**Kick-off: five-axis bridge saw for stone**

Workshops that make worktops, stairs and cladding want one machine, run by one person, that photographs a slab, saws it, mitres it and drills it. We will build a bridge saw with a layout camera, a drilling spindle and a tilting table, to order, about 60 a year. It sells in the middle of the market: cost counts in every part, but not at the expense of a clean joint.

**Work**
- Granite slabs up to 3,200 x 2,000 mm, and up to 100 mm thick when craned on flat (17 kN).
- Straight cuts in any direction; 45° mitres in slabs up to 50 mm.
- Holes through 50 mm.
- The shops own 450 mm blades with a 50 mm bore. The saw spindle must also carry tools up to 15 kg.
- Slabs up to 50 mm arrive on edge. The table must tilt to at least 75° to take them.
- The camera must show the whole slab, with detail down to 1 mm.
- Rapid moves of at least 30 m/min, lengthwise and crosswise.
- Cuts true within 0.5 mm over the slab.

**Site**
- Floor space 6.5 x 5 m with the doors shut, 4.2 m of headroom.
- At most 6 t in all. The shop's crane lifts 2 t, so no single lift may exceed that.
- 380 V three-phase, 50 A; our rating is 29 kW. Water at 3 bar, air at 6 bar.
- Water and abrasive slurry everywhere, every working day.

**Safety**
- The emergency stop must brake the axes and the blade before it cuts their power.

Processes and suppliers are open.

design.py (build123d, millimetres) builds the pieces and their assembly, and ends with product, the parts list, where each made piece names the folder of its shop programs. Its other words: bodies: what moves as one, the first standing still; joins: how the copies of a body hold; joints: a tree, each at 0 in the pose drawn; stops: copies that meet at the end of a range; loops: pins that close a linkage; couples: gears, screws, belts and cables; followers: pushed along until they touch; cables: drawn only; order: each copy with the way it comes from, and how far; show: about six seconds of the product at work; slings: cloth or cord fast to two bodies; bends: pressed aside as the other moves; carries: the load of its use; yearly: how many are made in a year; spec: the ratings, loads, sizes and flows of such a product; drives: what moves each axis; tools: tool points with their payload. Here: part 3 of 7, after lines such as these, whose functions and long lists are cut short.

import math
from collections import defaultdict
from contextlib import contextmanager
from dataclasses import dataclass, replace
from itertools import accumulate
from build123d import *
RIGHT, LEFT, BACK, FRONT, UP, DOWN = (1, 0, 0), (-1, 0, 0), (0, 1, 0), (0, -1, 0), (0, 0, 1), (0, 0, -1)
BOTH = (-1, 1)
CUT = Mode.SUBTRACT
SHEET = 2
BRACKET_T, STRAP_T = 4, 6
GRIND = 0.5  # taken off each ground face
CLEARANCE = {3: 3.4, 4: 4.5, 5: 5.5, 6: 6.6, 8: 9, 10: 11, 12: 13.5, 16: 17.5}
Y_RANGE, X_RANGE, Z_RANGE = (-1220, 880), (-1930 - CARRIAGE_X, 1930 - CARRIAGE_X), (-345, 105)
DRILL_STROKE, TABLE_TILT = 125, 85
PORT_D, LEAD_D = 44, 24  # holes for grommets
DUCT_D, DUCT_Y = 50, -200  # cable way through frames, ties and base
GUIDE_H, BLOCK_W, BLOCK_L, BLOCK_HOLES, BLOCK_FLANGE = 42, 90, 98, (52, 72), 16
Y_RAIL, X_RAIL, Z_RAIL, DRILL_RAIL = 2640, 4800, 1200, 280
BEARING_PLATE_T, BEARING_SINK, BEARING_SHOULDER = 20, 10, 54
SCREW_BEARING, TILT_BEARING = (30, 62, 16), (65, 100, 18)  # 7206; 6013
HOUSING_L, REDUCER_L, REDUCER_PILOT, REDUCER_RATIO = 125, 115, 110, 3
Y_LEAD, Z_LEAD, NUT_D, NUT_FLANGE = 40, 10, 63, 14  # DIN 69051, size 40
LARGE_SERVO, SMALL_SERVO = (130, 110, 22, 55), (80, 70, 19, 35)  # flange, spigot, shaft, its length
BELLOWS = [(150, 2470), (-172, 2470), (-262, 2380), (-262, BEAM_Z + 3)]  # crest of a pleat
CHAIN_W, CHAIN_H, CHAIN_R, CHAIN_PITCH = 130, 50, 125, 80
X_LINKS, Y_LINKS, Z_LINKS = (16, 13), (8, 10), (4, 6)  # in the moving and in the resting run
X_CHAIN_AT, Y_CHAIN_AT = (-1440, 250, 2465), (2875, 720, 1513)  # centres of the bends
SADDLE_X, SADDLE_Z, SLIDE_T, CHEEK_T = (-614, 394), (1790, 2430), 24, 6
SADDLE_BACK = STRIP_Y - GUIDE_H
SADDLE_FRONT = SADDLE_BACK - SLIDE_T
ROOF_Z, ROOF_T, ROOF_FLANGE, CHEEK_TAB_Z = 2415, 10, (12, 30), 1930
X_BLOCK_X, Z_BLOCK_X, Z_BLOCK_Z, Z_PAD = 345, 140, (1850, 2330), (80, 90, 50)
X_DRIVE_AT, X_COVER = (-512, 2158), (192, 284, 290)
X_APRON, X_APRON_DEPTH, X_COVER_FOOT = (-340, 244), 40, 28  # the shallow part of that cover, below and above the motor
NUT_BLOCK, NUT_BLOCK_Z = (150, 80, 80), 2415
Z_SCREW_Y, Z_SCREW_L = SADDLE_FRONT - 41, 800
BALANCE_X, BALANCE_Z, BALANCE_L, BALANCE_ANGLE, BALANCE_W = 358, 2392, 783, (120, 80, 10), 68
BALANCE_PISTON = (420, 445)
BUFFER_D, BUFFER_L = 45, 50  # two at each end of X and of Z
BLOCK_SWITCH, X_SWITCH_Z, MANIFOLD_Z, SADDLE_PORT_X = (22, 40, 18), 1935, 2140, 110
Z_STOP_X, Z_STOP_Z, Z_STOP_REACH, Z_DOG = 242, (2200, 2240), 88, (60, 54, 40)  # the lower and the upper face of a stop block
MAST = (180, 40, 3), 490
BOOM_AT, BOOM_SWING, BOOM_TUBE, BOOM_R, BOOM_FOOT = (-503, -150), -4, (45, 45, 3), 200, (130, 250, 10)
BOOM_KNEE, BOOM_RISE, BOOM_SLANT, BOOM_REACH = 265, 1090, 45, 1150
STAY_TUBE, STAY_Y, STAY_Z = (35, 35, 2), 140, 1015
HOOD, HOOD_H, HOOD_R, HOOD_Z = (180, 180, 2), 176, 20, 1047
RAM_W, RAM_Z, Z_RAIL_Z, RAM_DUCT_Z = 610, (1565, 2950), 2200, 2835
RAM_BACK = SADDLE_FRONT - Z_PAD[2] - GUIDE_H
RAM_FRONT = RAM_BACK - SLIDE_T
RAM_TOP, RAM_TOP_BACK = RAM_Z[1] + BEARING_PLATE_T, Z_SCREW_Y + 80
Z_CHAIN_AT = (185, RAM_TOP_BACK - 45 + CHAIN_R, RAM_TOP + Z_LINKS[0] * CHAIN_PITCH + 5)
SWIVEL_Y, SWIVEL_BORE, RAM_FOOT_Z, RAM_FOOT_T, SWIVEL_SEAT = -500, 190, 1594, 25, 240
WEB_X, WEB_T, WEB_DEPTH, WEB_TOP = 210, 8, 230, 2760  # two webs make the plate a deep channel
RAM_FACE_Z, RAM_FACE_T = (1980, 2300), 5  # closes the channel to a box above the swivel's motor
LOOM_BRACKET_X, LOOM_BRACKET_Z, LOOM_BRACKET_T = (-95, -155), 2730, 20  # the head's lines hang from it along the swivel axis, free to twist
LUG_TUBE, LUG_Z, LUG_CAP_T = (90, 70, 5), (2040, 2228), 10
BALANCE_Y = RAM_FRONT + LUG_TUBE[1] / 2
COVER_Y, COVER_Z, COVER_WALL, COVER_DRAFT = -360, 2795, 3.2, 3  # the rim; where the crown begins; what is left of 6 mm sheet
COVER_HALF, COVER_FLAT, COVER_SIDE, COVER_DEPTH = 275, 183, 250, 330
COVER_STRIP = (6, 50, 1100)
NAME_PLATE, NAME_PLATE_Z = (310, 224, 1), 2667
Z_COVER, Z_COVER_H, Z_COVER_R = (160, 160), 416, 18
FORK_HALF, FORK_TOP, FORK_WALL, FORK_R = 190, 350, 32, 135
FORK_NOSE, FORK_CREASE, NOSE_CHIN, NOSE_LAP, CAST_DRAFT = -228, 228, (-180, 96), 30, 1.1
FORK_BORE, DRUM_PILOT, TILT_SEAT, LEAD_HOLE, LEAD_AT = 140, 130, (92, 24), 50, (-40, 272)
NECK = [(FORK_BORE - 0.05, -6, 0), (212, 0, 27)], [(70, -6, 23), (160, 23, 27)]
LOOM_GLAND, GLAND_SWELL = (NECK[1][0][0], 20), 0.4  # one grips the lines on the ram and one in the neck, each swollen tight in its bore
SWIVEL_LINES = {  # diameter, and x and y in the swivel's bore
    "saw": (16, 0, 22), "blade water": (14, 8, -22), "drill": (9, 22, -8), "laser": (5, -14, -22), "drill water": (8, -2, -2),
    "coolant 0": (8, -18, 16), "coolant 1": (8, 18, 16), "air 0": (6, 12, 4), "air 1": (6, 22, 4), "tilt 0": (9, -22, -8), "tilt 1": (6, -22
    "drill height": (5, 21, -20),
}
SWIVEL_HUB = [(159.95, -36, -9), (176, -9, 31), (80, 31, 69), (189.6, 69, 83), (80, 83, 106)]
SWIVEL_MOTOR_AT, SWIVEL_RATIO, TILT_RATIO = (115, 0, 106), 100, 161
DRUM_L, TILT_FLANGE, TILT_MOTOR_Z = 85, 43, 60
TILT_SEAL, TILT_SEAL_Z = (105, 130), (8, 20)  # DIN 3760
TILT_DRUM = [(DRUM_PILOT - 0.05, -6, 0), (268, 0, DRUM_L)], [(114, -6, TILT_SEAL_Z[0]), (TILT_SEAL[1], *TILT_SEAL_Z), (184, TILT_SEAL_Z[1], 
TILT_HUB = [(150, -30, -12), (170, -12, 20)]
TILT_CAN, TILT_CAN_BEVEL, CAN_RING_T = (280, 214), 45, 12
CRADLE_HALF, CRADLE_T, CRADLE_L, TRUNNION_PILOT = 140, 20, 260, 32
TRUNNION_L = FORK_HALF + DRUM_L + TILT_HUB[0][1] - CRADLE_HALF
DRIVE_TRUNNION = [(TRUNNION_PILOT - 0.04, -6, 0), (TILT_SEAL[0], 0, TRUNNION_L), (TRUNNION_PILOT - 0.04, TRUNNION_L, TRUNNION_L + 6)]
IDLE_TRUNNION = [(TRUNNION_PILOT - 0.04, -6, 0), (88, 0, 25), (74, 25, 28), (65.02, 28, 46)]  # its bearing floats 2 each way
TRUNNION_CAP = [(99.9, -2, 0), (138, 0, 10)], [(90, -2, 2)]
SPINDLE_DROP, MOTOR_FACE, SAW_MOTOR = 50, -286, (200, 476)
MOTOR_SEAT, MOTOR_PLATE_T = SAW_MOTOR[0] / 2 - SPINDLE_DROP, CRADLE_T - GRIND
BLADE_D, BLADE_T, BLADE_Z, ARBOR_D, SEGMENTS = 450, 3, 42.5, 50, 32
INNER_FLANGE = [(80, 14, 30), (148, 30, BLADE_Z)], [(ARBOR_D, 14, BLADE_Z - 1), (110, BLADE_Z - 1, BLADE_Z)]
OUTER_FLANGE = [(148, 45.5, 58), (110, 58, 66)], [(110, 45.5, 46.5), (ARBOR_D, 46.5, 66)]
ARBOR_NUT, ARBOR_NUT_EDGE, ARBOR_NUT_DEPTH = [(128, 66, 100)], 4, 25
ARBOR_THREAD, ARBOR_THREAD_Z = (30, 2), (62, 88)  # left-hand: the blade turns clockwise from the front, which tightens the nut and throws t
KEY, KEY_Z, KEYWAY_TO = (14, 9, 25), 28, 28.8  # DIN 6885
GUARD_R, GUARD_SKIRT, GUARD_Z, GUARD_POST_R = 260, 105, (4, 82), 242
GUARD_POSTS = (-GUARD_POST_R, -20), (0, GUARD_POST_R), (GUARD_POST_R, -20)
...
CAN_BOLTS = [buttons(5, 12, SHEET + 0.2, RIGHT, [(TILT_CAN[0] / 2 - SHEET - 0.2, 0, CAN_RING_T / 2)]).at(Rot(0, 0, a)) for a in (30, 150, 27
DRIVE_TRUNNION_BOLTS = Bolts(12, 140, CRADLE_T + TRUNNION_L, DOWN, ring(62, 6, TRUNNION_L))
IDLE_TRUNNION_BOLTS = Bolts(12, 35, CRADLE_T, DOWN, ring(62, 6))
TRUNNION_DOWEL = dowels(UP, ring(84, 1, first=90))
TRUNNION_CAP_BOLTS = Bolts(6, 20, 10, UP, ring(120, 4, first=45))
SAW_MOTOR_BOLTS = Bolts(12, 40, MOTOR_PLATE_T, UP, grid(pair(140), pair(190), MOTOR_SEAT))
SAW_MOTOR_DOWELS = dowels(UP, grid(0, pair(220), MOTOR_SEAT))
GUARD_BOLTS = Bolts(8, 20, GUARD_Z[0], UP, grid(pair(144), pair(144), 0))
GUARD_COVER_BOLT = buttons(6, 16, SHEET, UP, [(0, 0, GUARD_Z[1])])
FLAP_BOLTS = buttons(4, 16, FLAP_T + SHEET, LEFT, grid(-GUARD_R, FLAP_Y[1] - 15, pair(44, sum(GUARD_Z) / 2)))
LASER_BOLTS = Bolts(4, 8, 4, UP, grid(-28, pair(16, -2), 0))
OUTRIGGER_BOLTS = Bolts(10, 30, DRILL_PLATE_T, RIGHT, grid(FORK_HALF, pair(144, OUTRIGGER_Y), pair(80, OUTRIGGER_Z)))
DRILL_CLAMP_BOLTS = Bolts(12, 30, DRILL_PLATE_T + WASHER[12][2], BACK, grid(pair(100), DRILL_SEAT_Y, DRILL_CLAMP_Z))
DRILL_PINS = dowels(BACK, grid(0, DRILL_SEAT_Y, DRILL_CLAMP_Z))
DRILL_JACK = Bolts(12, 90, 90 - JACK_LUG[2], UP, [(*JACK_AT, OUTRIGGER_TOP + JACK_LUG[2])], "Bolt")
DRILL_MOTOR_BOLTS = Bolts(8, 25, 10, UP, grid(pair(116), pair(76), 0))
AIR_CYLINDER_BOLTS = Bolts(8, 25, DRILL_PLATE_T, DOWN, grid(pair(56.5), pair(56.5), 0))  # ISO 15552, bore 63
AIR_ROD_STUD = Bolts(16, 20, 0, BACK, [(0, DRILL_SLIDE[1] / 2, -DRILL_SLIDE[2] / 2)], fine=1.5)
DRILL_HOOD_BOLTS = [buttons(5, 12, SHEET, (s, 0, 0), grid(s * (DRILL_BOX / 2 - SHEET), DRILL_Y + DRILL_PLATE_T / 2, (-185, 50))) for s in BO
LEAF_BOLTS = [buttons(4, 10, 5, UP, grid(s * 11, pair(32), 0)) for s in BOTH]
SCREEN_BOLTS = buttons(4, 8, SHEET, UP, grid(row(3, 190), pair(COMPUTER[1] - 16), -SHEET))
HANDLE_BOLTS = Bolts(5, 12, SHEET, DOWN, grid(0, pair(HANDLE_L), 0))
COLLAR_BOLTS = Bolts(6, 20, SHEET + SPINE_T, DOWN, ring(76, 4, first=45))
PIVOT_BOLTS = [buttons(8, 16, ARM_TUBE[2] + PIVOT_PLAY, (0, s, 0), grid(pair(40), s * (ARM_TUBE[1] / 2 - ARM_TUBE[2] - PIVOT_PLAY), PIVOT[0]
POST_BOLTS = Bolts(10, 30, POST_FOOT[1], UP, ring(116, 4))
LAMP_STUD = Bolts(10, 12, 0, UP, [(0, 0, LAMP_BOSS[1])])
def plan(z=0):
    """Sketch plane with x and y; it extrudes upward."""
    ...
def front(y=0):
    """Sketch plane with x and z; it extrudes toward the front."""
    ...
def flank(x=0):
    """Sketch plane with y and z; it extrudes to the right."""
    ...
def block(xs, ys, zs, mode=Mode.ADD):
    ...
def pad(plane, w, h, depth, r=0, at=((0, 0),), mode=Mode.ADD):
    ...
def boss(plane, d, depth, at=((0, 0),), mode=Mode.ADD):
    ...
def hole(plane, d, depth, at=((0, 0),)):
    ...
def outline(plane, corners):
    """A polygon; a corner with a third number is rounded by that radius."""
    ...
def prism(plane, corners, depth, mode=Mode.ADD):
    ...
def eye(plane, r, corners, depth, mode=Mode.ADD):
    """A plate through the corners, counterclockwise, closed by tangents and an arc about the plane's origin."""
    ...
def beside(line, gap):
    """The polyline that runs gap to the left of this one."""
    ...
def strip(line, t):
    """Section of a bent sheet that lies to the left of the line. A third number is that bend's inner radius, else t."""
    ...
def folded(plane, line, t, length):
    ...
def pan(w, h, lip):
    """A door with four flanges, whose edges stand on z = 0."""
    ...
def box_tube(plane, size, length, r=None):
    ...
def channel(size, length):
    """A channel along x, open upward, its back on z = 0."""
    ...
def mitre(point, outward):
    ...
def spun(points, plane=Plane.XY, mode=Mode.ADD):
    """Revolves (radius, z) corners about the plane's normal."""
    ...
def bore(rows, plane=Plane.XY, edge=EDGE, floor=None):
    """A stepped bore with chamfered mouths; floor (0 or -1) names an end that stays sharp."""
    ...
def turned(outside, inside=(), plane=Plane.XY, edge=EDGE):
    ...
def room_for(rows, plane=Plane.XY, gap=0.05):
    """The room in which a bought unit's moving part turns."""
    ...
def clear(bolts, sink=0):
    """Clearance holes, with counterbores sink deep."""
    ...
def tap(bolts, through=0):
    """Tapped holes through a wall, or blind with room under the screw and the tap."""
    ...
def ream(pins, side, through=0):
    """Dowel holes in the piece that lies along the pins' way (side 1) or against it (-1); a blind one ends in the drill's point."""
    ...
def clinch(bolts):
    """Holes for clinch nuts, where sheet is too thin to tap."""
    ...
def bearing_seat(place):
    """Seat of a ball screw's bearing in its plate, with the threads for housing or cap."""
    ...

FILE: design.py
# ---------------------------------------------------------------- carriage
def make_saddle():
    with BuildPart() as p:
        block(SADDLE_X, (SADDLE_FRONT, SADDLE_BACK), SADDLE_Z)
        clear(X_BLOCK_BOLTS, SLIDE_T - X_BLOCK_BOLTS.grip)
        clear(Z_BLOCK_BOLTS)
        clear(Z_STOP_BOLTS.at(*Z_STOPS))
        clear(STRIKER_BOLTS.at(STRIKER_SEAT))
        clear(NUT_BLOCK_BOLTS.at(Z_NUT))
        bore([(REDUCER_PILOT, -SLIDE_T, 0)], Plane(X_DRIVE), floor=0)
        tap(REDUCER_BOLTS.at(X_DRIVE), SLIDE_T)
        tap(X_COVER_BOLTS.at(X_DRIVE))
        tap(BALANCE_SEAT_BOLTS.at(*BALANCERS), SLIDE_T)
        tap(ROOF_BOLTS)
        tap(TAB_BOLT.at(*CHEEK_TABS))
        tap(MANIFOLD_BOLTS.at(Z_MANIFOLD), SLIDE_T)
        tap(BLOCK_SWITCH_BOLTS.at(X_SWITCH))
        tap(Z_SWITCH_BOLTS.at(*Z_SWITCHES))
        hole(front(SADDLE_BACK), LEAD_D, SLIDE_T, [(SADDLE_PORT_X, MANIFOLD_Z)])  # for an oil tube and a switch cable
    return p.part


def make_saddle_roof():
    with BuildPart() as p:
        block(SADDLE_X, (SADDLE_BACK + ROOF_FLANGE[0], BELLOWS[0][0]), (-ROOF_T, 0))
        tap(BOOM_BOLTS.at(Pos(0, 0, -ROOF_Z) * BOOM), ROOF_T)
    return p.part


def make_roof_flange():
    with BuildPart() as p:
        block(SADDLE_X, (SADDLE_BACK, SADDLE_BACK + ROOF_FLANGE[0]), (ROOF_Z - ROOF_FLANGE[1], ROOF_Z))
        clear(ROOF_BOLTS)
    return p.part


def make_saddle_cheek():
    inner = [(-200, SADDLE_Z[0]), (-200, 2350), (-160, 2390), (BELLOWS[0][0], 2390)]
    with BuildPart() as p:
        prism(flank(), [*BELLOWS[:3], (BELLOWS[3][0], SADDLE_Z[0]), *inner], CHEEK_T)
        clear(bellows_bolts(0, RIGHT))
    return p.part


def make_x_chain_arm():
    rise = X_CHAIN_AT[2] + CHAIN_R - CHAIN_H / 2 - STRAP_T - ROOF_Z
    bolts = chain_bolts(X_LINKS).at(Pos(0, 0, -ROOF_Z) * X_CHAIN)
    with BuildPart() as p:
        folded(flank(bolts.points[0].X - 35), [(70, 0), (130, 0, 8), (130, rise, 8), (315, rise)], STRAP_T, 70)
        clear(bolts)
    return p.part


def make_chain_mast():
    with BuildPart() as p:
        channel(*MAST)
        clear(ANCHOR_BOLTS.at(*Z_ANCHORS).at(MAST_SEAT.inverse()))
    return p.part


def make_block_pad():
    with BuildPart() as p:
        pad(plan(GUIDE_H), *Z_PAD)
        clear(block_bolts(90, Z_PAD[2]))
    return p.part


def make_nut_block():
    w, depth, h = NUT_BLOCK
    back = SADDLE_FRONT - Z_SCREW_Y
    with BuildPart() as p:
        block(pair(w), (back - depth, back), (-h, 0))
        bore([(NUT_D, -h, 0)], floor=0)
        tap(NUT_BOLTS)
        tap(NUT_BLOCK_BOLTS)
    return p.part


def x_cover_line(skin=0):
    """Outer face of the X motor's cover, from top to bottom; skin is added to the radius of each outward bend."""
    (_, h, depth), (low, high), apron = X_COVER, X_APRON, X_APRON_DEPTH
    return [(high, 0), (high, apron, 20 + skin), (h / 2, apron, 20), (h / 2, depth, 40 + skin), (-h / 2, depth, 40 + skin), (-h / 2, apron, 60), (low, apron, 20 + skin), (low, 0)]


def make_x_cover_wrap():
    w, (low, high) = X_COVER[0], X_APRON
    line = [(high + X_COVER_FOOT, SHEET), (high, SHEET), *x_cover_line()[1:-1], (low, SHEET), (low - X_COVER_FOOT, SHEET)]
    with BuildPart() as p:
        folded(flank(SHEET - w / 2), line, SHEET, w - 2 * SHEET)
        hole(Plane(X_PORT), PORT_D, -SHEET)  # cable way
        clear(X_COVER_BOLTS)
    return p.part


def make_x_cover_side():
    with BuildPart() as p:
        prism(flank(-SHEET / 2), x_cover_line(SHEET), SHEET)
    return p.part


def make_balance_bracket():
    (w, h, wall), back = BALANCE_ANGLE, SADDLE_FRONT - BALANCE_Y
    with BuildPart() as p:
        prism(flank(-BALANCE_W / 2), [(back, 0), (back - w, 0), (back - w, -wall), (back - wall, -wall), (back - wall, -h), (back, -h)], BALANCE_W)
        hole(plan(), 22, -wall)
        tap(BALANCE_BOLTS, wall)
        clear(BALANCE_SEAT_BOLTS)
    return p.part


def make_balance_barrel():
    with BuildPart() as p:
        pad(plan(), 64, 64, BALANCE_BOLTS.grip, r=6)
        turned([(52, 0, 80), (38, 80, BALANCE_L)], edge=2)
        low, high = (z + travel + s * BUFFER_L for z, travel, s in zip(BALANCE_PISTON, Z_RANGE, BOTH))
        bore([(20, 0, low), (34, low, high), (24, high, BALANCE_L - 15)], edge=0)
        clear(BALANCE_BOLTS)
    return p.part


BALANCE_DROP = LUG_Z[1] + LUG_CAP_T - BALANCE_Z


def make_balance_rod():
    with BuildPart() as p:
        turned([(12, BALANCE_DROP - 26, BALANCE_DROP), (19.9, BALANCE_DROP, BALANCE_PISTON[0]), (33.9, *BALANCE_PISTON)])
    return p.part


def make_boom_foot():
    with BuildPart() as p:
        pad(plan(), *BOOM_FOOT[:2], -BOOM_FOOT[2], r=10, at=[(0, 75)])
        clear(BOOM_BOLTS)
    return p.part


BOOM_PATH = [(0, 0, 0), (0, 0, BOOM_KNEE), (0, -(BOOM_RISE - BOOM_KNEE) * math.tan(math.radians(BOOM_SLANT)), BOOM_RISE), (0, -BOOM_REACH, BOOM_RISE)]


def make_boom():
    w, h, wall = BOOM_TUBE
    with BuildPart() as p:
        with BuildLine():
            FilletPolyline(*BOOM_PATH, radius=BOOM_R)
        with BuildSketch():
            RectangleRounded(w, h, 2 * wall)
            RectangleRounded(w - 2 * wall, h - 2 * wall, wall, mode=CUT)
        sweep()
        hole(Plane(BOOM_PORT), LEAD_D, -2 * wall)  # for the camera's cable
    return p.part


def make_stay_post():
    with BuildPart() as p:
        box_tube(plan(), STAY_TUBE, STAY_Z + STAY_TUBE[1])
        mitre((0, 0, STAY_Z), (0, -1, 1))
    return p.part


def make_stay_tie():
    slant = math.radians(BOOM_SLANT)
    length = STAY_Y + (STAY_Z - BOOM_KNEE) * math.tan(slant) - BOOM_TUBE[1] / 2 / math.cos(slant)
    with BuildPart() as p:
        box_tube(front(STAY_TUBE[1]), STAY_TUBE, length + 2 * STAY_TUBE[1])
        mitre((0, 0, 0), (0, 1, -1))
        mitre((0, -length, 0), (0, -math.cos(slant), -math.sin(slant)))
    return p.part


def make_camera_hood():
    with BuildPart() as p:
        box_tube(plan(), HOOD, HOOD_H, HOOD_R)
        hole(Plane(HOOD_PORT), LEAD_D, -HOOD[2])
    return p.part


def make_hood_lid():
    with BuildPart() as p:
        pad(plan(), *HOOD, r=HOOD_R)
        clear(CAMERA_BOLTS)
    return p.part


def make_hood_floor():
    with BuildPart() as p:
        pad(plan(-SHEET), *HOOD, r=HOOD_R)
        hole(plan(), 140, -SHEET)
    return p.part


def make_camera():
    with BuildPart() as p:
        pad(plan(), 60, 60, -80, r=6)
        turned([(72, -160, -135), (56, -135, -80)], [(60, -160, -154)])
        tap(CAMERA_BOLTS)
    return p.part


# ---------------------------------------------------------------- ram
def make_ram_plate():
    with BuildPart() as p:
        block(pair(RAM_W), (RAM_FRONT, RAM_BACK), RAM_Z)
        pad(front(RAM_BACK), 170, 300, SLIDE_T, r=50, at=[(0, 2250), (0, 2650)], mode=CUT)  # ways to the ball nut
        pad(front(RAM_BACK), CHAIN_W, 60, SLIDE_T, r=12, at=[(Z_CHAIN_AT[0], RAM_DUCT_Z)], mode=CUT)  # cable way
        tap(rail_bolts(Z_RAIL).at(*Z_RAILS), SLIDE_T)
        tap(RAM_TOP_BOLTS)
        clear(Z_DOG_BOLTS.at(*Z_DOGS))
    return p.part


def make_ram_dog():
    with BuildPart() as p:
        block(pair(Z_DOG[0]), (0, Z_DOG[1]), pair(Z_DOG[2]))
        tap(Z_DOG_BOLTS)
    return p.part


def make_ram_foot():
    back = RAM_FRONT - SWIVEL_Y
    with BuildPart() as p:
        prism(plan(GRIND), [(235, back), (-235, back), (-235, -90), (-195, -130), (195, -130), (235, -90)], -RAM_FOOT_T)
        block(pair(SWIVEL_SEAT), (-back, SWIVEL_SEAT / 2), (0, GRIND), CUT)  # the reducer's seat, square to the rails
        bore([(SWIVEL_BORE, GRIND - RAM_FOOT_T, 0)], floor=0)
        clear(SWIVEL_CASE_BOLTS, RAM_FOOT_T)
    return p.part


def make_ram_gusset():
    foot = RAM_FOOT_Z + GRIND
    with BuildPart() as p:
        prism(flank(-WEB_T / 2), [(0, foot + 20), (0, WEB_TOP), (-40, WEB_TOP), (-WEB_DEPTH, RAM_FACE_Z[1]), (-WEB_DEPTH, foot), (-20, foot)], WEB_T)
    return p.part


def make_ram_face():
    with BuildPart() as p:
        block(pair(2 * WEB_X), (-WEB_DEPTH - RAM_FACE_T, -WEB_DEPTH), RAM_FACE_Z)
    return p.part


def make_loom_bracket():
    with BuildPart() as p:
        eye(plan(), 55, [(x, RAM_FRONT - SWIVEL_Y) for x in LOOM_BRACKET_X], -LOOM_BRACKET_T)
        hole(plan(), LOOM_GLAND[0], -LOOM_BRACKET_T)
    return p.part


def make_loom_gland():
    with BuildPart() as p:  # its two press plates and their screws, which swell the rubber against bore and lines, are left out
        turned([(LOOM_GLAND[0] + GLAND_SWELL, -LOOM_GLAND[1], 0)])
        for d, *at in SWIVEL_LINES.values():
            hole(plan(), d, -LOOM_GLAND[1], [at])
    return p.part


def make_ram_lug():
    with BuildPart() as p:
        box_tube(plan(), LUG_TUBE, LUG_Z[1] - LUG_Z[0])
        hole(front(LUG_TUBE[1] / 2), 11, LUG_TUBE[1], [(0, (LUG_Z[1] - LUG_Z[0]) / 2)])
    return p.part

def make_lug_cap():
    with BuildPart() as p:
        pad(plan(), *LUG_TUBE[:2], LUG_CAP_T, r=10)
        hole(plan(), CLEARANCE[12], LUG_CAP_T, [(BALANCE_X - (RAM_W + LUG_TUBE[0]) / 2, 0)])
    return p.part


def make_cover_strip():
    t, w, length = COVER_STRIP
    draft = math.radians(COVER_DRAFT)
    foot = (COVER_Y - RAM_FRONT + (COVER_WALL + t) * math.sin(draft)) / math.cos(draft)
    with BuildPart() as p:
        block((-t, 0), pair(length), (foot, foot + w))
        tap(COVER_BOLTS, t)
    return p.part


def make_ram_top():
    down = Pos(0, 0, -RAM_TOP)
    with BuildPart() as p:
        block(pair(RAM_W), (RAM_FRONT - 5, RAM_TOP_BACK), (-BEARING_PLATE_T, 0))
        pad(plan(), CHAIN_W - 10, 42, -BEARING_PLATE_T, r=6, at=[(Z_CHAIN_AT[0], Z_CHAIN_AT[1] - CHAIN_R)], mode=CUT)  # cable way
        bearing_seat(down * Z_DRIVE)
        clear(RAM_TOP_BOLTS.at(down))
        tap(TAB_BOLT.at(*[down * Z_DRIVE * turn for turn in INWARD]), BEARING_PLATE_T)
    return p.part


def make_z_chain_tab():
    bolts = chain_bolts(Z_LINKS)
    x, _, z = bolts.points[0]
    with BuildPart() as p:
        block((x - 25, Z_CHAIN_AT[2] - RAM_TOP), pair(120), (z - STRAP_T, z))
        clear(bolts)
    return p.part


def z_cover_line(r):
    x, y = Z_COVER[0] / 2, Z_COVER[1] / 2
    return [(x, -y), (x, y, r), (-x, y, r), (-x, -y)]


def make_z_motor_cover():
    with BuildPart() as p:  # open at the back, for the servo's plugs and for air
        folded(plan(), z_cover_line(Z_COVER_R - SHEET), SHEET, Z_COVER_H)
    return p.part


def make_z_cover_lid():
    with BuildPart() as p:
        prism(plan(), z_cover_line(Z_COVER_R), SHEET)
    return p.part


def make_cover_tab():
    with BuildPart() as p:
        block((Z_COVER[0] / 2, Z_COVER[0] / 2 + 30), pair(40), (0, BRACKET_T))
        clear(TAB_BOLT)
    return p.part


def cover_body(wall=0, longer=0):
    """The ram cover as a solid, wall inside its skin: y up from where the crown begins, z forward from the rim."""
    slope = math.tan(math.radians(COVER_DRAFT))
    half = [(COVER_HALF, 0), (COVER_HALF - COVER_SIDE * slope, COVER_SIDE), (COVER_FLAT, COVER_DEPTH)]
    rim = COVER_HALF - wall * math.hypot(1, slope)
    corners = [(rim, 0), *[(*c, 25 - wall) for c in beside(half + [(-x, z) for x, z in half[::-1]], wall)[1:-1]], (-rim, 0)]
    with BuildPart() as p:
        prism(front(), corners, COVER_Z - RAM_Z[0] + longer)
        revolve(outline(front(), corners), Axis((0, 0, 0), LEFT), 90)
    return p.part


def make_ram_cover():
    with BuildPart() as p:
        add(cover_body())
        add(cover_body(COVER_WALL, 10), mode=CUT)
        clear(BADGE_BOLTS.at(BADGE))
        for place in COVER_STRIPS:
            clear(COVER_BOLTS.at(place))
    return p.part


def make_name_plate():
    with BuildPart() as p:
        pad(plan(), *NAME_PLATE, r=4)
        clear(BADGE_BOLTS)
    return p.part


SWIVEL_PINION = [(34, -60, -37), (40, -37, -23), (34, -23, -10)]


def make_swivel_case():
    x, _, top = SWIVEL_MOTOR_AT
    with BuildPart() as p:
        turned([(SWIVEL_BORE - 0.05, -22, 0), (232, 0, 20), (200, 20, top)])
        pad(plan(top), LARGE_SERVO[0], LARGE_SERVO[0], -70, r=12, at=[(x, 0)])
        room_for(SWIVEL_HUB)
        room_for(SWIVEL_PINION, Plane(SWIVEL_MOTOR_AT))
        hole(Plane(SWIVEL_MOTOR_AT), LARGE_SERVO[1], -10)
        tap(SWIVEL_CASE_BOLTS, 20)
        tap(SERVO_BOLTS.at(Pos(SWIVEL_MOTOR_AT)))
    return p.part


def make_swivel_output():
    with BuildPart() as p:
        turned(SWIVEL_HUB, [(NECK[1][0][0], SWIVEL_HUB[0][1], SWIVEL_HUB[-1][2])])
        tap(SWIVEL_HUB_BOLTS.at(Pos(0, 0, SWIVEL_HUB[0][1])))
        ream(SWIVEL_HUB_DOWEL.at(Pos(0, 0, SWIVEL_HUB[0][1])), 1)
    return p.part


def make_swivel_input():
    with BuildPart() as p:
        turned(SWIVEL_PINION, [(LARGE_SERVO[2], -56, -10)], edge=0.5)
    return p.part


# ---------------------------------------------------------------- head
def make_neck():
    with BuildPart() as p:
        turned(*NECK)
        clear(NECK_BOLTS, 11)
        clear(SWIVEL_HUB_BOLTS.at(Pos(0, 0, NECK[1][1][1])))
        ream(NECK_DOWEL, 1, NECK[0][1][2])
        ream(SWIVEL_HUB_DOWEL.at(Pos(0, 0, NECK[1][1][1])), -1, NECK[1][0][2] - NECK[1][0][1])
    return p.part


def fork_casting(stock=0):
    """The fork before boring, parted on y = 0; with stock, its top and flanks are drafted as they leave the sand."""
    slope = math.tan(math.radians(CAST_DRAFT))
    reach, low = FORK_R + 2, -FORK_R - 10
    top = FORK_TOP + (stock + reach * slope + 1) * bool(stock)

    def arch(y, half, z, r=()):
        return outline(front(y), [(half, low), (half, z, *r), (-half, z, *r), (-half, low)])

    with BuildPart() as p:
        wide = FORK_HALF + 20 * bool(stock)
        eye(flank(-wide), FORK_R, [(FORK_R, top), (-FORK_R, top)], 2 * wide)
        leans = [(y, abs(y) * slope) for y in (-reach, 0, reach)]
        loft([arch(y, FORK_HALF - FORK_WALL + lean, FORK_TOP - FORK_WALL + lean, [14]) for y, lean in leans], ruled=True, mode=CUT)
        if stock:
            most = stock + reach * slope
            loft([arch(y, FORK_HALF + most - lean, FORK_TOP + most - lean) for y, lean in leans], ruled=True, mode=Mode.INTERSECT)
    return p.part


def make_fork():
    with BuildPart() as p:
        add(fork_casting())
        bore([(FORK_BORE, -FORK_WALL - 1, 0)], plan(FORK_TOP), floor=0)
        bore([(DRUM_PILOT, -FORK_WALL - 1, 0)], Plane(LEFT_LEG), floor=0)
        hole(Plane(RIGHT_LEG), TILT_SEAT[0], -FORK_WALL - 1)
        bore([(TILT_BEARING[1], -TILT_SEAT[1], 0)], Plane(RIGHT_LEG), floor=0)
        hole(flank(-FORK_HALF), LEAD_HOLE, 2 * FORK_HALF, [LEAD_AT])
        tap(NECK_BOLTS.at(Pos(0, 0, FORK_TOP)), FORK_WALL + 1)
        ream(NECK_DOWEL.at(Pos(0, 0, FORK_TOP)), -1)
        tap(DRUM_BOLTS.at(LEFT_LEG))
        tap(TRUNNION_CAP_BOLTS.at(RIGHT_LEG))
        tap(OUTRIGGER_BOLTS)
        for bolts in NOSE_BOLTS:
            tap(bolts)
    return p.part


def make_nose_cover():
    back, low, high, inset = NOSE_LAP - FORK_R, FORK_CREASE + 2 * SHEET, FORK_TOP - 3 * SHEET, 2 * SHEET
    with BuildPart() as p:
        folded(flank(inset - FORK_HALF), [NOSE_CHIN, (FORK_NOSE, FORK_CREASE), (FORK_NOSE, FORK_TOP - SHEET), (-FORK_R - 1, FORK_TOP - SHEET)], SHEET, 2 * (FORK_HALF - inset))
        folded(plan(low), [(FORK_HALF, back), (FORK_HALF, FORK_NOSE), (-FORK_HALF, FORK_NOSE), (-FORK_HALF, back)], SHEET, high - low)
        for s, bolts in zip(BOTH, NOSE_BOLTS):
            prism(flank(s * FORK_HALF), [(FORK_NOSE + inset, low), (NOSE_CHIN[0] + inset, NOSE_CHIN[1]), (back, NOSE_CHIN[1], 5), (back, low)], s * SHEET)
            clear(bolts)
    return p.part


def make_tilt_drum():
    with BuildPart() as p:
        turned(*TILT_DRUM)
        clear(DRUM_BOLTS)
    return p.part


def make_tilt_seal():
    (shaft, outside), (low, high) = TILT_SEAL, TILT_SEAL_Z
    with BuildPart() as p:
        turned([(outside, low, high)], [(shaft, low, low + 3), (shaft + 8, low + 3, high)])
    return p.part


TILT_PINION = [(20, -10, 22), (32, 22, 54)]


def make_tilt_case():
    with BuildPart() as p:
        turned([(183.95, -20, 0), (244, 0, TILT_FLANGE), (120, TILT_FLANGE, TILT_MOTOR_Z)])
        boss(flank(115), 22, 13, [(0, TILT_FLANGE / 2)])  # grease plug
        room_for(TILT_HUB + TILT_PINION)
        hole(plan(TILT_MOTOR_Z), SMALL_SERVO[1], -6)
        clear(DRUM_BOLTS.at(Pos(0, 0, -DRUM_L)), 15)
        tap(CAN_RING_BOLTS.at(Pos(0, 0, TILT_FLANGE)))
        tap(TILT_SERVO_BOLTS.at(Pos(0, 0, TILT_MOTOR_Z)))
    return p.part


TILT_HUB_BOLTS = DRIVE_TRUNNION_BOLTS.at(Pos(0, 0, TILT_HUB[0][1] - TRUNNION_L))


def make_tilt_output():
    with BuildPart() as p:
        turned(TILT_HUB, [(TRUNNION_PILOT, -30, -22), (20.2, -22, 20)])
        tap(TILT_HUB_BOLTS)
        ream(TRUNNION_DOWEL.at(Pos(0, 0, TILT_HUB[0][1])), 1)
    return p.part


def make_tilt_input():
    with BuildPart() as p:
        turned(TILT_PINION, [(SMALL_SERVO[2], 24, 54)], edge=0.5)
    return p.part


def make_can_ring():
    with BuildPart() as p:
        boss(plan(), TILT_CAN[0] - 2 * SHEET - 0.4, CAN_RING_T)
        hole(plan(), 130, CAN_RING_T)
        pad(plan(), 56, 50, CAN_RING_T, r=8, at=[(0, TILT_CAN[0] / 2)], mode=CUT)  # way for the servo's leads
        clear(CAN_RING_BOLTS)
        for bolt in CAN_BOLTS:
            tap(bolt)
    return p.part


TILT_CAN_LINE = [(3, 0), (TILT_CAN[0] / 2 - TILT_CAN_BEVEL, 0, 12), (TILT_CAN[0] / 2, TILT_CAN_BEVEL + 15, 12), (TILT_CAN[0] / 2, TILT_CAN[1])]
TILT_CAN_SEAT = Pos(0, 0, TILT_CAN[1] - 2) * Rot(0, 180, 0)


def make_tilt_can():
    with BuildPart() as p:
        spun(strip(TILT_CAN_LINE, SHEET))
        for bolt in CAN_BOLTS:
            clear(bolt.at(TILT_CAN_SEAT.inverse()))
    return p.part


CRADLE_TOP = MOTOR_SEAT + CRADLE_T


def make_cradle_cheek():
    with BuildPart() as p:
        eye(plan(), 65, [(CRADLE_L / 2, 30), (CRADLE_L / 2, CRADLE_TOP + 15, 8), (-CRADLE_L / 2, CRADLE_TOP + 15, 8), (-CRADLE_L / 2, 30)], -CRADLE_T)
        bore([(TRUNNION_PILOT, -CRADLE_T, 0)], floor=0)
        clear(IDLE_TRUNNION_BOLTS)
        ream(TRUNNION_DOWEL, -1, CRADLE_T)
    return p.part


def make_motor_plate():
    with BuildPart() as p:
        pad(plan(MOTOR_SEAT), 2 * (CRADLE_HALF - CRADLE_T), CRADLE_L, MOTOR_PLATE_T)
        clear(SAW_MOTOR_BOLTS)
        ream(SAW_MOTOR_DOWELS, 1, MOTOR_PLATE_T)
    return p.part


def make_drive_trunnion():
    with BuildPart() as p:
        turned(DRIVE_TRUNNION)
        clear(DRIVE_TRUNNION_BOLTS)
        ream(TRUNNION_DOWEL, 1)
        ream(TRUNNION_DOWEL.at(Pos(0, 0, TRUNNION_L)), -1)
    return p.part


def make_idle_trunnion():
    with BuildPart() as p:
        turned(IDLE_TRUNNION)
        tap(IDLE_TRUNNION_BOLTS)
    return p.part


def make_trunnion_cap():
    with BuildPart() as p:
        turned(*TRUNNION_CAP)
        clear(TRUNNION_CAP_BOLTS)
    return p.part


SAW_ROTOR = [(85, -450, -425), (45, -425, -390), (120, -390, -90), (60, -90, -65), (110, -65, -20), (60, -20, 14)]
SAW_MOTOR_FEET = SAW_MOTOR_BOLTS.at(SPINDLE.inverse())


def make_saw_motor():
    side, length = SAW_MOTOR
    with BuildPart() as p:
        pad(plan(), side, side, -length, r=18)
        for z in (-70, -420):  # joints of the end shields
            pad(plan(z), side + 2, side + 2, -3, mode=CUT)
            pad(plan(z), side - 6, side - 6, -3, r=15)
        pad(plan(-length), 110, 50, 50, r=6, at=[(0, side / 2 + 20)])  # terminal box
        boss(plan(-length), 16, -18, grid(pair(120), 60, 0))  # ports of the water jacket
        room_for(SAW_ROTOR)
        tap(GUARD_BOLTS)
        tap(SAW_MOTOR_FEET)
        ream(SAW_MOTOR_DOWELS.at(SPINDLE.inverse()), -1)
    return p.part


def key_shape(mode=Mode.ADD):
    with BuildSketch(flank(ARBOR_D / 2 - 5.5)) as s:
        with Locations((0, KEY_Z)):
            SlotOverall(KEY[2], KEY[0], rotation=90)
    extrude(s.sketch, KEY[1], mode=mode)


def make_saw_arbor():
    with BuildPart() as p:
        turned([*SAW_ROTOR, (ARBOR_D - 0.03, 14, ARBOR_THREAD_Z[0]), (ARBOR_THREAD[0], *ARBOR_THREAD_Z)])
        key_shape(CUT)
    return p.part


def make_arbor_key():
    with BuildPart() as p:
        key_shape()
    return p.part


def spanner_holes(d, z, depth):
    for s in BOTH:  # for a pin spanner
        spun([(0, 0), (4.25, 0), (4.25, depth), (0, depth + 2.55)], Plane((0, s * d / 2, z), z_dir=(0, -s, 0)), CUT)


def make_inner_flange():
    with BuildPart() as p:
        turned(*INNER_FLANGE)
        block((0, KEYWAY_TO), pair(KEY[0]), (0, BLADE_Z), CUT)
        spanner_holes(INNER_FLANGE[0][0][0], 22, 9)
    return p.part


def make_outer_flange():
    with BuildPart() as p:
        turned(*OUTER_FLANGE)
    return p.part


def make_arbor_nut():
    d, low, high = ARBOR_NUT[0]
    with BuildPart() as p:
        turned(ARBOR_NUT, edge=ARBOR_NUT_EDGE)
        hole(plan(low), ARBOR_THREAD[0], ARBOR_NUT_DEPTH)
        hole(plan(low), ARBOR_THREAD[0] - ARBOR_THREAD[1], ARBOR_NUT_DEPTH + 2 * ARBOR_THREAD[1])
        spanner_holes(d, (low + high) / 2, 12)
    return p.part


def make_blade():
    with BuildPart() as p:
        turned([(BLADE_D, -0.3, BLADE_T + 0.3)], [(BLADE_D - 24, -0.3, 0), (ARBOR_D, 0, BLADE_T), (BLADE_D - 24, BLADE_T, BLADE_T + 0.3)], edge=0)
        with PolarLocations(BLADE_D / 2, SEGMENTS):
            Box(40, 3, 10, mode=CUT)
    return p.part


def guard_plate(z, t):
    eye(plan(z), GUARD_R, [(-GUARD_R, -GUARD_SKIRT), (GUARD_R, -GUARD_SKIRT)], t)


def pipe_ear(z, t):
    block((GUARD_R - 10, PIPE_X - PIPE[0] / 2), PIPE_EAR, (z, z + t))


def make_guard_back():
    with BuildPart() as p:
        guard_plate(0, GUARD_Z[0])
        pipe_ear(0, GUARD_Z[0])
        prism(plan(), [(-GUARD_R, -GUARD_SKIRT), (-GUARD_R, -15), (-GUARD_R - 100, -GUARD_SKIRT, 4)], GUARD_Z[0])  # ear for the line laser
        hole(plan(), 66, GUARD_Z[0])
        clear(GUARD_BOLTS)
        tap(LASER_BOLTS.at(Pos(LASER_AT)), GUARD_Z[0])
    return p.part


def make_guard_band():
    inner = GUARD_R - SHEET
    with BuildPart() as p:
        guard_plate(GUARD_Z[0], GUARD_Z[1] - GUARD_Z[0])
        eye(plan(), inner, [(-inner, -GUARD_SKIRT), (inner, -GUARD_SKIRT)], GUARD_Z[1], CUT)
        for s, edge in zip(BOTH, GUARD_Z):  # notches for the water pipes, each open toward the plate that carries its pipe
            block((inner - 1, GUARD_R + 1), (-GUARD_SKIRT - 1, PIPE_Y + PIPE[0] / 2 + 3), (edge, BLADE_Z + BLADE_T / 2 + s * (PIPE_OFFSETS[0] - PIPE[0] / 2 - 2)), CUT)
        clinch(FLAP_BOLTS)
    return p.part


def make_guard_post():
    with BuildPart() as p:
        boss(plan(GUARD_Z[0]), 14, GUARD_Z[1] - GUARD_Z[0])
        tap(GUARD_COVER_BOLT)
    return p.part


def make_guard_cover():
    with BuildPart() as p:
        guard_plate(GUARD_Z[1], SHEET)
        pipe_ear(GUARD_Z[1], SHEET)
        hole(plan(GUARD_Z[1]), 144, SHEET)
        clear(GUARD_COVER_BOLT.at(*[Pos(*q) for q in GUARD_POSTS]))
    return p.part


def make_splash_flap():
    with BuildPart() as p:
        block((-GUARD_R - FLAP_T, -GUARD_R), FLAP_Y, (GUARD_Z[0] + 4, GUARD_Z[1]))
        clear(FLAP_BOLTS)
    return p.part


def make_flap_strip():
    with BuildPart() as p:
        pad(flank(-GUARD_R - FLAP_T), 24, 66, -SHEET, r=3, at=[(FLAP_Y[1] - 15, sum(GUARD_Z) / 2)])
        clear(FLAP_BOLTS)
    return p.part


def pipe_path(top, z, side):
    """Down the guard's flank and in through its notch, to the blade's front (side 1) or back."""
    run, mouth = (BLADE_Z + BLADE_T / 2 + side * offset for offset in PIPE_OFFSETS)
    return [(PIPE_X, top, z), (PIPE_X, PIPE_EAR[0] - 10, z), (PIPE_X, PIPE_Y, run), (PIPE_END + 40, PIPE_Y, run), (PIPE_END, PIPE_Y, mouth)]


PIPE_PATH, REAR_PIPE_PATH = pipe_path(PIPE_TOP, PIPE_Z, 1), pipe_path(REAR_PIPE_TOP, GUARD_Z[0] / 2, -1)


def bent_pipe(size, path, r):
    with BuildPart() as p:
        with BuildLine():
            FilletPolyline(*path, radius=r)
        with BuildSketch(Plane(path[0], z_dir=Vector(path[1]) - Vector(path[0]))):
            Circle(size[0] / 2)
            Circle(size[0] / 2 - size[1], mode=CUT)
        sweep()
    return p.part


def make_water_pipe():
    return bent_pipe(PIPE, PIPE_PATH, PIPE_R)


def make_rear_water_pipe():
    return bent_pipe(PIPE, REAR_PIPE_PATH, PIPE_R)


def make_ball_valve():
    with BuildPart() as p:
        turned([(26, -12, 40), (16, 40, 56)])
        boss(front(), 12, 22, [(0, 25)])
        pad(front(-20), 60, 16, 8, r=6, at=[(0, 25)])
        height, reach = VALVE_BRANCH
        boss(front(reach), PIPE[0], reach, [(0, height)])  # tail for the rear pipe's hose
        hole(front(reach), 8, reach, [(0, height)])
        bore([(PIPE[0], -12, 0), (10, 0, 56)], edge=0)
    return p.part


def make_line_laser():
    with BuildPart() as p:
        block((-36, 12), (-18, 14), (0, LASER_BOLTS.grip))
        block(pair(16), pair(16), (0, 35))
        boss(front(22), 24, 42, [(0, BLADE_Z + BLADE_T / 2 - GUARD_Z[0])])
        clear(LASER_BOLTS)
    return p.part


# ---------------------------------------------------------------- drilling unit
def make_outrigger_flange():
    with BuildPart() as p:
        pad(flank(FORK_HALF), 176, 126, DRILL_PLATE_T, r=8, at=[(OUTRIGGER_Y, OUTRIGGER_Z)])
        clear(OUTRIGGER_BOLTS)
    return p.part


def make_outrigger():
    with BuildPart() as p:
        box_tube(flank(), OUTRIGGER, OUTRIGGER_END - FORK_HALF - DRILL_PLATE_T)
        tap(DRILL_SWITCH_BOLTS.at(Pos(DRILL_X - FORK_HALF - DRILL_PLATE_T, -OUTRIGGER_Y, -OUTRIGGER_Z) * DRILL_SWITCHES), OUTRIGGER[2])
    return p.part


def seat_slot(x, low, high, width):
    """The slot for screws or pins that stand from low to high while the unit is down."""
    with BuildSketch(front(DRILL_SEAT_Y)) as s:
        with Locations((x, (low - SLOT_SPARE + high + DRILL_RISE) / 2)):
            SlotCenterToCenter(high + DRILL_RISE - low + SLOT_SPARE, width, rotation=90)
    extrude(s.sketch, -DRILL_PLATE_T, mode=CUT)


def drill_seat_blank():
    half, (low, top), end = DRILL_SEAT_W / 2, DRILL_SEAT_Z, OUTRIGGER_END - DRILL_X
    with BuildPart() as p:
        prism(front(DRILL_SEAT_Y), [(-half, low, 8), (half, low, 8), (half, DRILL_Z[1] + 6, 8), (end, DRILL_Z[1] + 20), (end, top), (-half, top)], -DRILL_PLATE_T)
        for x, _, z in DRILL_CLAMP_BOLTS.points:
            seat_slot(x, z, z, CLEARANCE[DRILL_CLAMP_BOLTS.d])
    return p.part


def make_drill_seat():
    with BuildPart() as p:
        add(drill_seat_blank())
        seat_slot(0, *DRILL_CLAMP_Z, GUIDE_SLOT)
    return p.part


def make_jack_lug():
    with BuildPart() as p:
        pad(plan(OUTRIGGER_TOP), *JACK_LUG, r=2, at=[(JACK_AT[0], DRILL_Y + JACK_LUG[1] / 2)])
        tap(DRILL_JACK, JACK_LUG[2])
    return p.part


def make_drill_plate():
    half, (low, high), end, top = DRILL_BOX / 2 - SHEET, DRILL_Z, OUTRIGGER_END - DRILL_X, OUTRIGGER_TOP
    with BuildPart() as p:
        prism(front(DRILL_Y), [(-half, low), (half, low), (half, high), (end, high + 30), (end, top), (-half, top)], -DRILL_PLATE_T)
        tap(rail_bolts(DRILL_RAIL).at(DRILL_GUIDE), DRILL_PLATE_T)
        tap(DRILL_CLAMP_BOLTS, DRILL_PLATE_T)
        ream(DRILL_PINS, -1, DRILL_PLATE_T)
        for bolts in DRILL_HOOD_BOLTS:
            tap(bolts)
    return p.part


def make_drill_shelf():
    half, nose, back = DRILL_BOX / 2 - SHEET - 0.5, DRILL_FRONT + SHEET + 0.5 - DRILL_ROD_Y, DRILL_Y - DRILL_ROD_Y
    with BuildPart() as p:
        prism(plan(), [(half, back), (-half, back), (-half, nose, 4), (half, nose, 4)], -DRILL_PLATE_T)
        hole(plan(), 45.5, -DRILL_PLATE_T)
        hole(Plane(SHELF_PORT), LEAD_D, -DRILL_PLATE_T)  # for the spindle's cable
        hole(plan(), JET[0] + 0.2, -DRILL_PLATE_T, JET_PATH[:1])
        clear(AIR_CYLINDER_BOLTS)
    return p.part


def make_drill_jet():
    return bent_pipe(JET, JET_PATH, JET_R)


def make_drill_slide():
    w, h, t = DRILL_SLIDE
    with BuildPart() as p:
        pad(plan(), w, h, -t)
        clear(block_bolts(30, t - 12).at(frame((0, 0, -t - GUIDE_H), UP, BACK)), 12)
        tap(DRILL_MOTOR_BOLTS)
        tap(AIR_ROD_STUD)
    return p.part


DRILL_ROTOR = [(30, -50, -35), (44, -35, 70), (36, 70, 120), (25, 120, 143)]
DRILL_AXIS = frame((0, 0, 42), FRONT)


def make_drill_motor():
    with BuildPart() as p:
        pad(plan(), 136, 96, DRILL_MOTOR_BOLTS.grip, r=5)
        pad(Plane(DRILL_AXIS).offset(-60), 80, 80, 165, r=8)
        turned([(66, 100, 135)], plane=Plane(DRILL_AXIS), edge=4)
        room_for(DRILL_ROTOR, Plane(DRILL_AXIS))
        clear(DRILL_MOTOR_BOLTS)
    return p.part


def make_drill_rotor():
    with BuildPart() as p:  # with its ER20 collet and nut
        turned([*DRILL_ROTOR, (34, DRILL_ROTOR[-1][2], COLLET_Z[1])], [(12, *COLLET_Z)], edge=0.5)
    return p.part


def make_finger_bit():
    shank, neck, tip = COLLET_Z[0], COLLET_Z[1] + 3, COLLET_Z[1] + BIT_REACH
    with BuildPart() as p:
        turned([(12, shank, neck), (16, neck, tip)], [(6, shank, neck + 3), (12, neck + 3, tip)], edge=0.5)
        pad(front(8), 3, BIT_REACH - 18, 16, at=[(0, (neck + tip) / 2)], mode=CUT)  # slots let the jet's water into the core
    return p.part


def make_air_barrel():
    with BuildPart() as p:
        pad(plan(), *AIR_BARREL, r=8)
        boss(plan(), 45, -10)
        bore([(20, -10, 45), (63, 45, 205)], edge=0)
        tap(AIR_CYLINDER_BOLTS)
    return p.part


AIR_ROD_DROP = DRILL_SLIDE_Z + DRILL_SLIDE[1] / 2 - DRILL_Z[1]


def make_air_rod():
    with BuildPart() as p:
        turned([(AIR_ROD_STUD.d, AIR_ROD_DROP - AIR_ROD_STUD.length, AIR_ROD_DROP), (19.9, AIR_ROD_DROP, 45 + DRILL_STROKE), (62.9, 45 + DRILL_STROKE, 205)], edge=0.5)
    return p.part


def make_drill_hood():
    half = DRILL_BOX / 2
    with BuildPart() as p:
        folded(plan(DRILL_Z[0]), [(-half, DRILL_BACK), (-half, DRILL_FRONT), (half, DRILL_FRONT)], SHEET, DRILL_Z[1] - DRILL_Z[0])
        pad(front(DRILL_FRONT), DRILL_DOOR[0] + 2, DRILL_DOOR[1] + 2, -SHEET, r=5, at=[(0, sum(DRILL_Z) / 2)], mode=CUT)
        clinch(LEAF_BOLTS[0].at(*DRILL_HINGES))
        clear(DRILL_HOOD_BOLTS[0])
    return p.part


def make_drill_hood_side():
    with BuildPart() as p:
        block((DRILL_BOX / 2 - SHEET, DRILL_BOX / 2), (DRILL_FRONT + SHEET, DRILL_BACK), DRILL_Z)
        clear(DRILL_HOOD_BOLTS[1])
    return p.part


def make_drill_door():
    with BuildPart() as p:
        pad(front(DRILL_FRONT), *DRILL_DOOR, -SHEET, r=4, at=[(0, sum(DRILL_Z) / 2)])
        clinch(LEAF_BOLTS[1].at(*DRILL_HINGES))
    return p.part


def leaf(k):
    """The plate of a hinge or latch: 0 on the case, 1 on the door."""
    pad(plan(), *LEAF, LEAF_BOLTS[k].grip, r=2, at=[(BOTH[k] * (LEAF[0] / 2 + 0.1), 0)])
    clear(LEAF_BOLTS[k])


def knuckle(d, y, length, mode=Mode.ADD):
    boss(front(y + length / 2), d, length, [(0, LEAF_PIN_Z)], mode)


def make_hinge_leaf():
    with BuildPart() as p:
        leaf(0)
        knuckle(10, 0, LEAF[1])
        knuckle(10.4, 0, 20, CUT)
        knuckle(5, 0, LEAF[1])
    return p.part


def make_hinge_wing():
    with BuildPart() as p:
        leaf(1)
        for s in BOTH:
            knuckle(10.4, s * 20, 20.1, CUT)
        knuckle(10, 0, 19.9)
        knuckle(5.05, 0, 20, CUT)
    return p.part


def latch_half(k):
    with BuildPart() as p:
        leaf(k)
        pad(plan(), 16, 16, 14, r=3, at=[(BOTH[k] * 9, 0)])
    return p.part


def make_door_latch():
    return latch_half(0)


def make_latch_keeper():
    return latch_half(1)


def door_rim(w, h):
    """The frame in a case's mouth on which the door's seal bears."""
    land, t = DOOR_RIM
    with BuildPart() as p:
        pad(plan(-1), w - 2 * SHEET, h - 2 * SHEET, -t)
        pad(plan(-1), w - 2 * (SHEET + land), h - 2 * (SHEET + land), -t, r=4, mode=CUT)
    return p.part


def door_seal(w, h):
    (wide, high), inset = DOOR_SEAL, 7
    with BuildPart() as p:
        pad(plan(DOOR_LIP - SHEET), w - 2 * inset, h - 2 * inset, -high, r=wide + 4)
        pad(plan(DOOR_LIP - SHEET), w - 2 * (inset + wide), h - 2 * (inset + wide), -high, r=4, mode=CUT)
    return p.part


# ---------------------------------------------------------------- console
CONSOLE_H = -CONSOLE_FACE[-1][1]
SCREEN_SEAT = frame((0, 0, SCREEN_Z), FRONT)
CONSOLE_DOOR = frame((0, CONSOLE_D + 1, -CONSOLE_H / 2), BACK)

def make_post_foot():
    with BuildPart() as p:
        boss(plan(), *POST_FOOT)
        hole(plan(), DUCT_D, POST_FOOT[1])
        clear(POST_BOLTS)
    return p.part


def arm_leg(length):
    with BuildPart() as p:
        box_tube(plan(-length), ARM_TUBE, length + ARM_TUBE[0])
        mitre((0, 0, 0), (1, 0, 1))
    return p.part


def make_arm_post():
    with BuildPart() as p:
        add(arm_leg(ARM_Z - POST_AT[2] - POST_FOOT[1]))
        hole(Plane(POST_PORT), LEAD_D, -ARM_TUBE[2])  # cable way
    return p.part


def make_arm_drop():
    with BuildPart() as p:
        add(arm_leg(ARM_Z - CONSOLE_AT[2] - PIVOT[0][2]))
        for bolts in PIVOT_BOLTS:
            clear(bolts.at(Pos(0, 0, CONSOLE_AT[2] - ARM_Z)))
    return p.part


def make_arm_beam():
    with BuildPart() as p:
        box_tube(flank(-ARM_TUBE[0]), ARM_TUBE, ARM_L + 2 * ARM_TUBE[0])
        mitre((0, 0, 0), (-1, 0, -1))
        mitre((ARM_L, 0, 0), (1, 0, -1))
        hole(Plane(LAMP_SEAT), 14, -ARM_TUBE[2])
    return p.part


def make_lamp_boss():
    with BuildPart() as p:
        boss(plan(), *LAMP_BOSS)
        tap(LAMP_STUD, LAMP_BOSS[1])
    return p.part


def make_arm_gusset():
    with BuildPart() as p:
        prism(front(ARM_GUSSET_T / 2), [(12, 0), (120, 0), (120, -10), (10, -120), (0, -120), (0, -12)], ARM_GUSSET_T)
    return p.part


def sector(radii, zs, half, mode=Mode.ADD):
    """Part of a ring about z, half degrees to each side of x."""
    section = outline(Plane(Rot(0, 0, -half) * front().location), [(radii[0], zs[0]), (radii[1], zs[0]), (radii[1], zs[1]), (radii[0], zs[1])])
    revolve(section, Axis.Z, 2 * half, mode=mode)


def make_console_collar():
    inner, outer, top = PIVOT_GROOVE
    with BuildPart() as p:
        turned(COLLAR, [(COLLAR_BORE, 0, COLLAR[-1][2])])
        sector((inner + 1, outer - 1), (COLLAR[0][2], top - 1), 10)
        tap(COLLAR_BOLTS, COLLAR[0][2])
    return p.part


def make_console_pivot():
    (w, h, wall), (*radii, top) = ARM_TUBE, PIVOT_GROOVE
    with BuildPart() as p:
        turned(PIVOT)
        pad(plan(PIVOT[0][2]), w - 2 * (wall + PIVOT_PLAY), h - 2 * (wall + PIVOT_PLAY), PIVOT_SPIGOT, r=wall + 1)
        room_for(COLLAR[1:])
        hole(plan(), COLLAR_BORE, PIVOT[0][2] + PIVOT_SPIGOT)
        sector(radii, (0, top), CONSOLE_SWING + 10, CUT)
        for bolts in PIVOT_BOLTS:
            tap(bolts)
    return p.part


def make_tower_lamp():
    with BuildPart() as p:
        turned([(LAMP_STUD.d, -LAMP_STUD.length, 0), (36, 0, 35), (42, 35, 108)], edge=1)
    return p.part


def make_console_shell():
    with BuildPart() as p:
        folded(flank(SHEET - CONSOLE_W / 2), CONSOLE_FACE, SHEET, CONSOLE_W - 2 * SHEET)
        pad(Plane(SCREEN_SEAT), *SCREEN, -SHEET, r=3, mode=CUT)
        hole(Plane(DESK), BUTTON_D + 0.3, -SHEET, BUTTONS)  # IEC 60947-5-1, 22 mm
        hole(plan(), DUCT_D, -SHEET, [(0, CONSOLE_D / 2)])
        clear(SCREEN_BOLTS.at(SCREEN_SEAT))
        clear(HANDLE_BOLTS.at(*HANDLES))
        clear(COLLAR_BOLTS.at(COLLAR_SEAT))
    return p.part


def make_console_side():
    with BuildPart() as p:
        prism(flank(), [CONSOLE_FACE[0], (0, 0, 2 * SHEET), *CONSOLE_FACE[2:], (CONSOLE_D, -CONSOLE_H)], SHEET)
        pad(flank(), 60, 6, SHEET, at=grid(CONSOLE_D / 2 + 10, [z - 165 for z in row(6, 14)], 0), mode=CUT)  # vents
        clinch(LEAF_BOLTS[0].at(*[Pos(CONSOLE_W / 2, 0) * catch for catch in CONSOLE_CATCHES[:2]]))
    return p.part


def make_keyboard_tray():
    with BuildPart() as p:
        folded(flank(-CONSOLE_W / 2), [(CONSOLE_D, 0), (KEY_TRAY, 0), (KEY_TRAY, -16)], SHEET, CONSOLE_W)
    return p.part


def make_console_door():
    with BuildPart() as p:
        pan(CONSOLE_W, CONSOLE_H, DOOR_LIP)
        for catch in CONSOLE_CATCHES:
            clinch(LEAF_BOLTS[1].at(CONSOLE_DOOR.inverse() * catch))
    return p.part


def make_console_rim():
    return door_rim(CONSOLE_W, CONSOLE_H)


def make_console_seal():
    return door_seal(CONSOLE_W, CONSOLE_H)


def make_console_spine():
    with BuildPart() as p:  # carries the console from its collar to its sides
        pad(plan(-SHEET), CONSOLE_W - 2 * SHEET, CONSOLE_D - 20, -SPINE_T, r=3)
        hole(plan(-SHEET), DUCT_D, -SPINE_T)
        clear(COLLAR_BOLTS.at(Rot(*ARM.orientation)))
    return p.part


def make_panel_computer():
    w, h = SCREEN
    with BuildPart() as p:
        pad(plan(-SHEET), *COMPUTER[:2], -COMPUTER[2], r=4)
        pad(plan(-SHEET), w - 1, h - 1, SHEET + 3, r=4)
        pad(plan(3), 376, 301, -1, mode=CUT)
        tap(SCREEN_BOLTS)
    return p.part


def make_handle():
    with BuildPart() as p:
        pad(plan(), 18, 32, 36, r=4, at=HANDLE_BOLTS.points)
        boss(front(HANDLE_L / 2 + 22), 24, HANDLE_L + 44, [(0, 40)])
        tap(HANDLE_BOLTS)
    return p.part


def control_body():
    turned([(20, -45, -14), (BUTTON_D, -14, 0), (29, 0, 7)], edge=0.5)


def make_push_button():
    with BuildPart() as p:
        control_body()
        turned([(22, 6, 13)], edge=1.5)
    return p.part


def make_selector():
    with BuildPart() as p:
        control_body()
        pad(plan(7), 8, 28, 18, r=3)
    return p.part
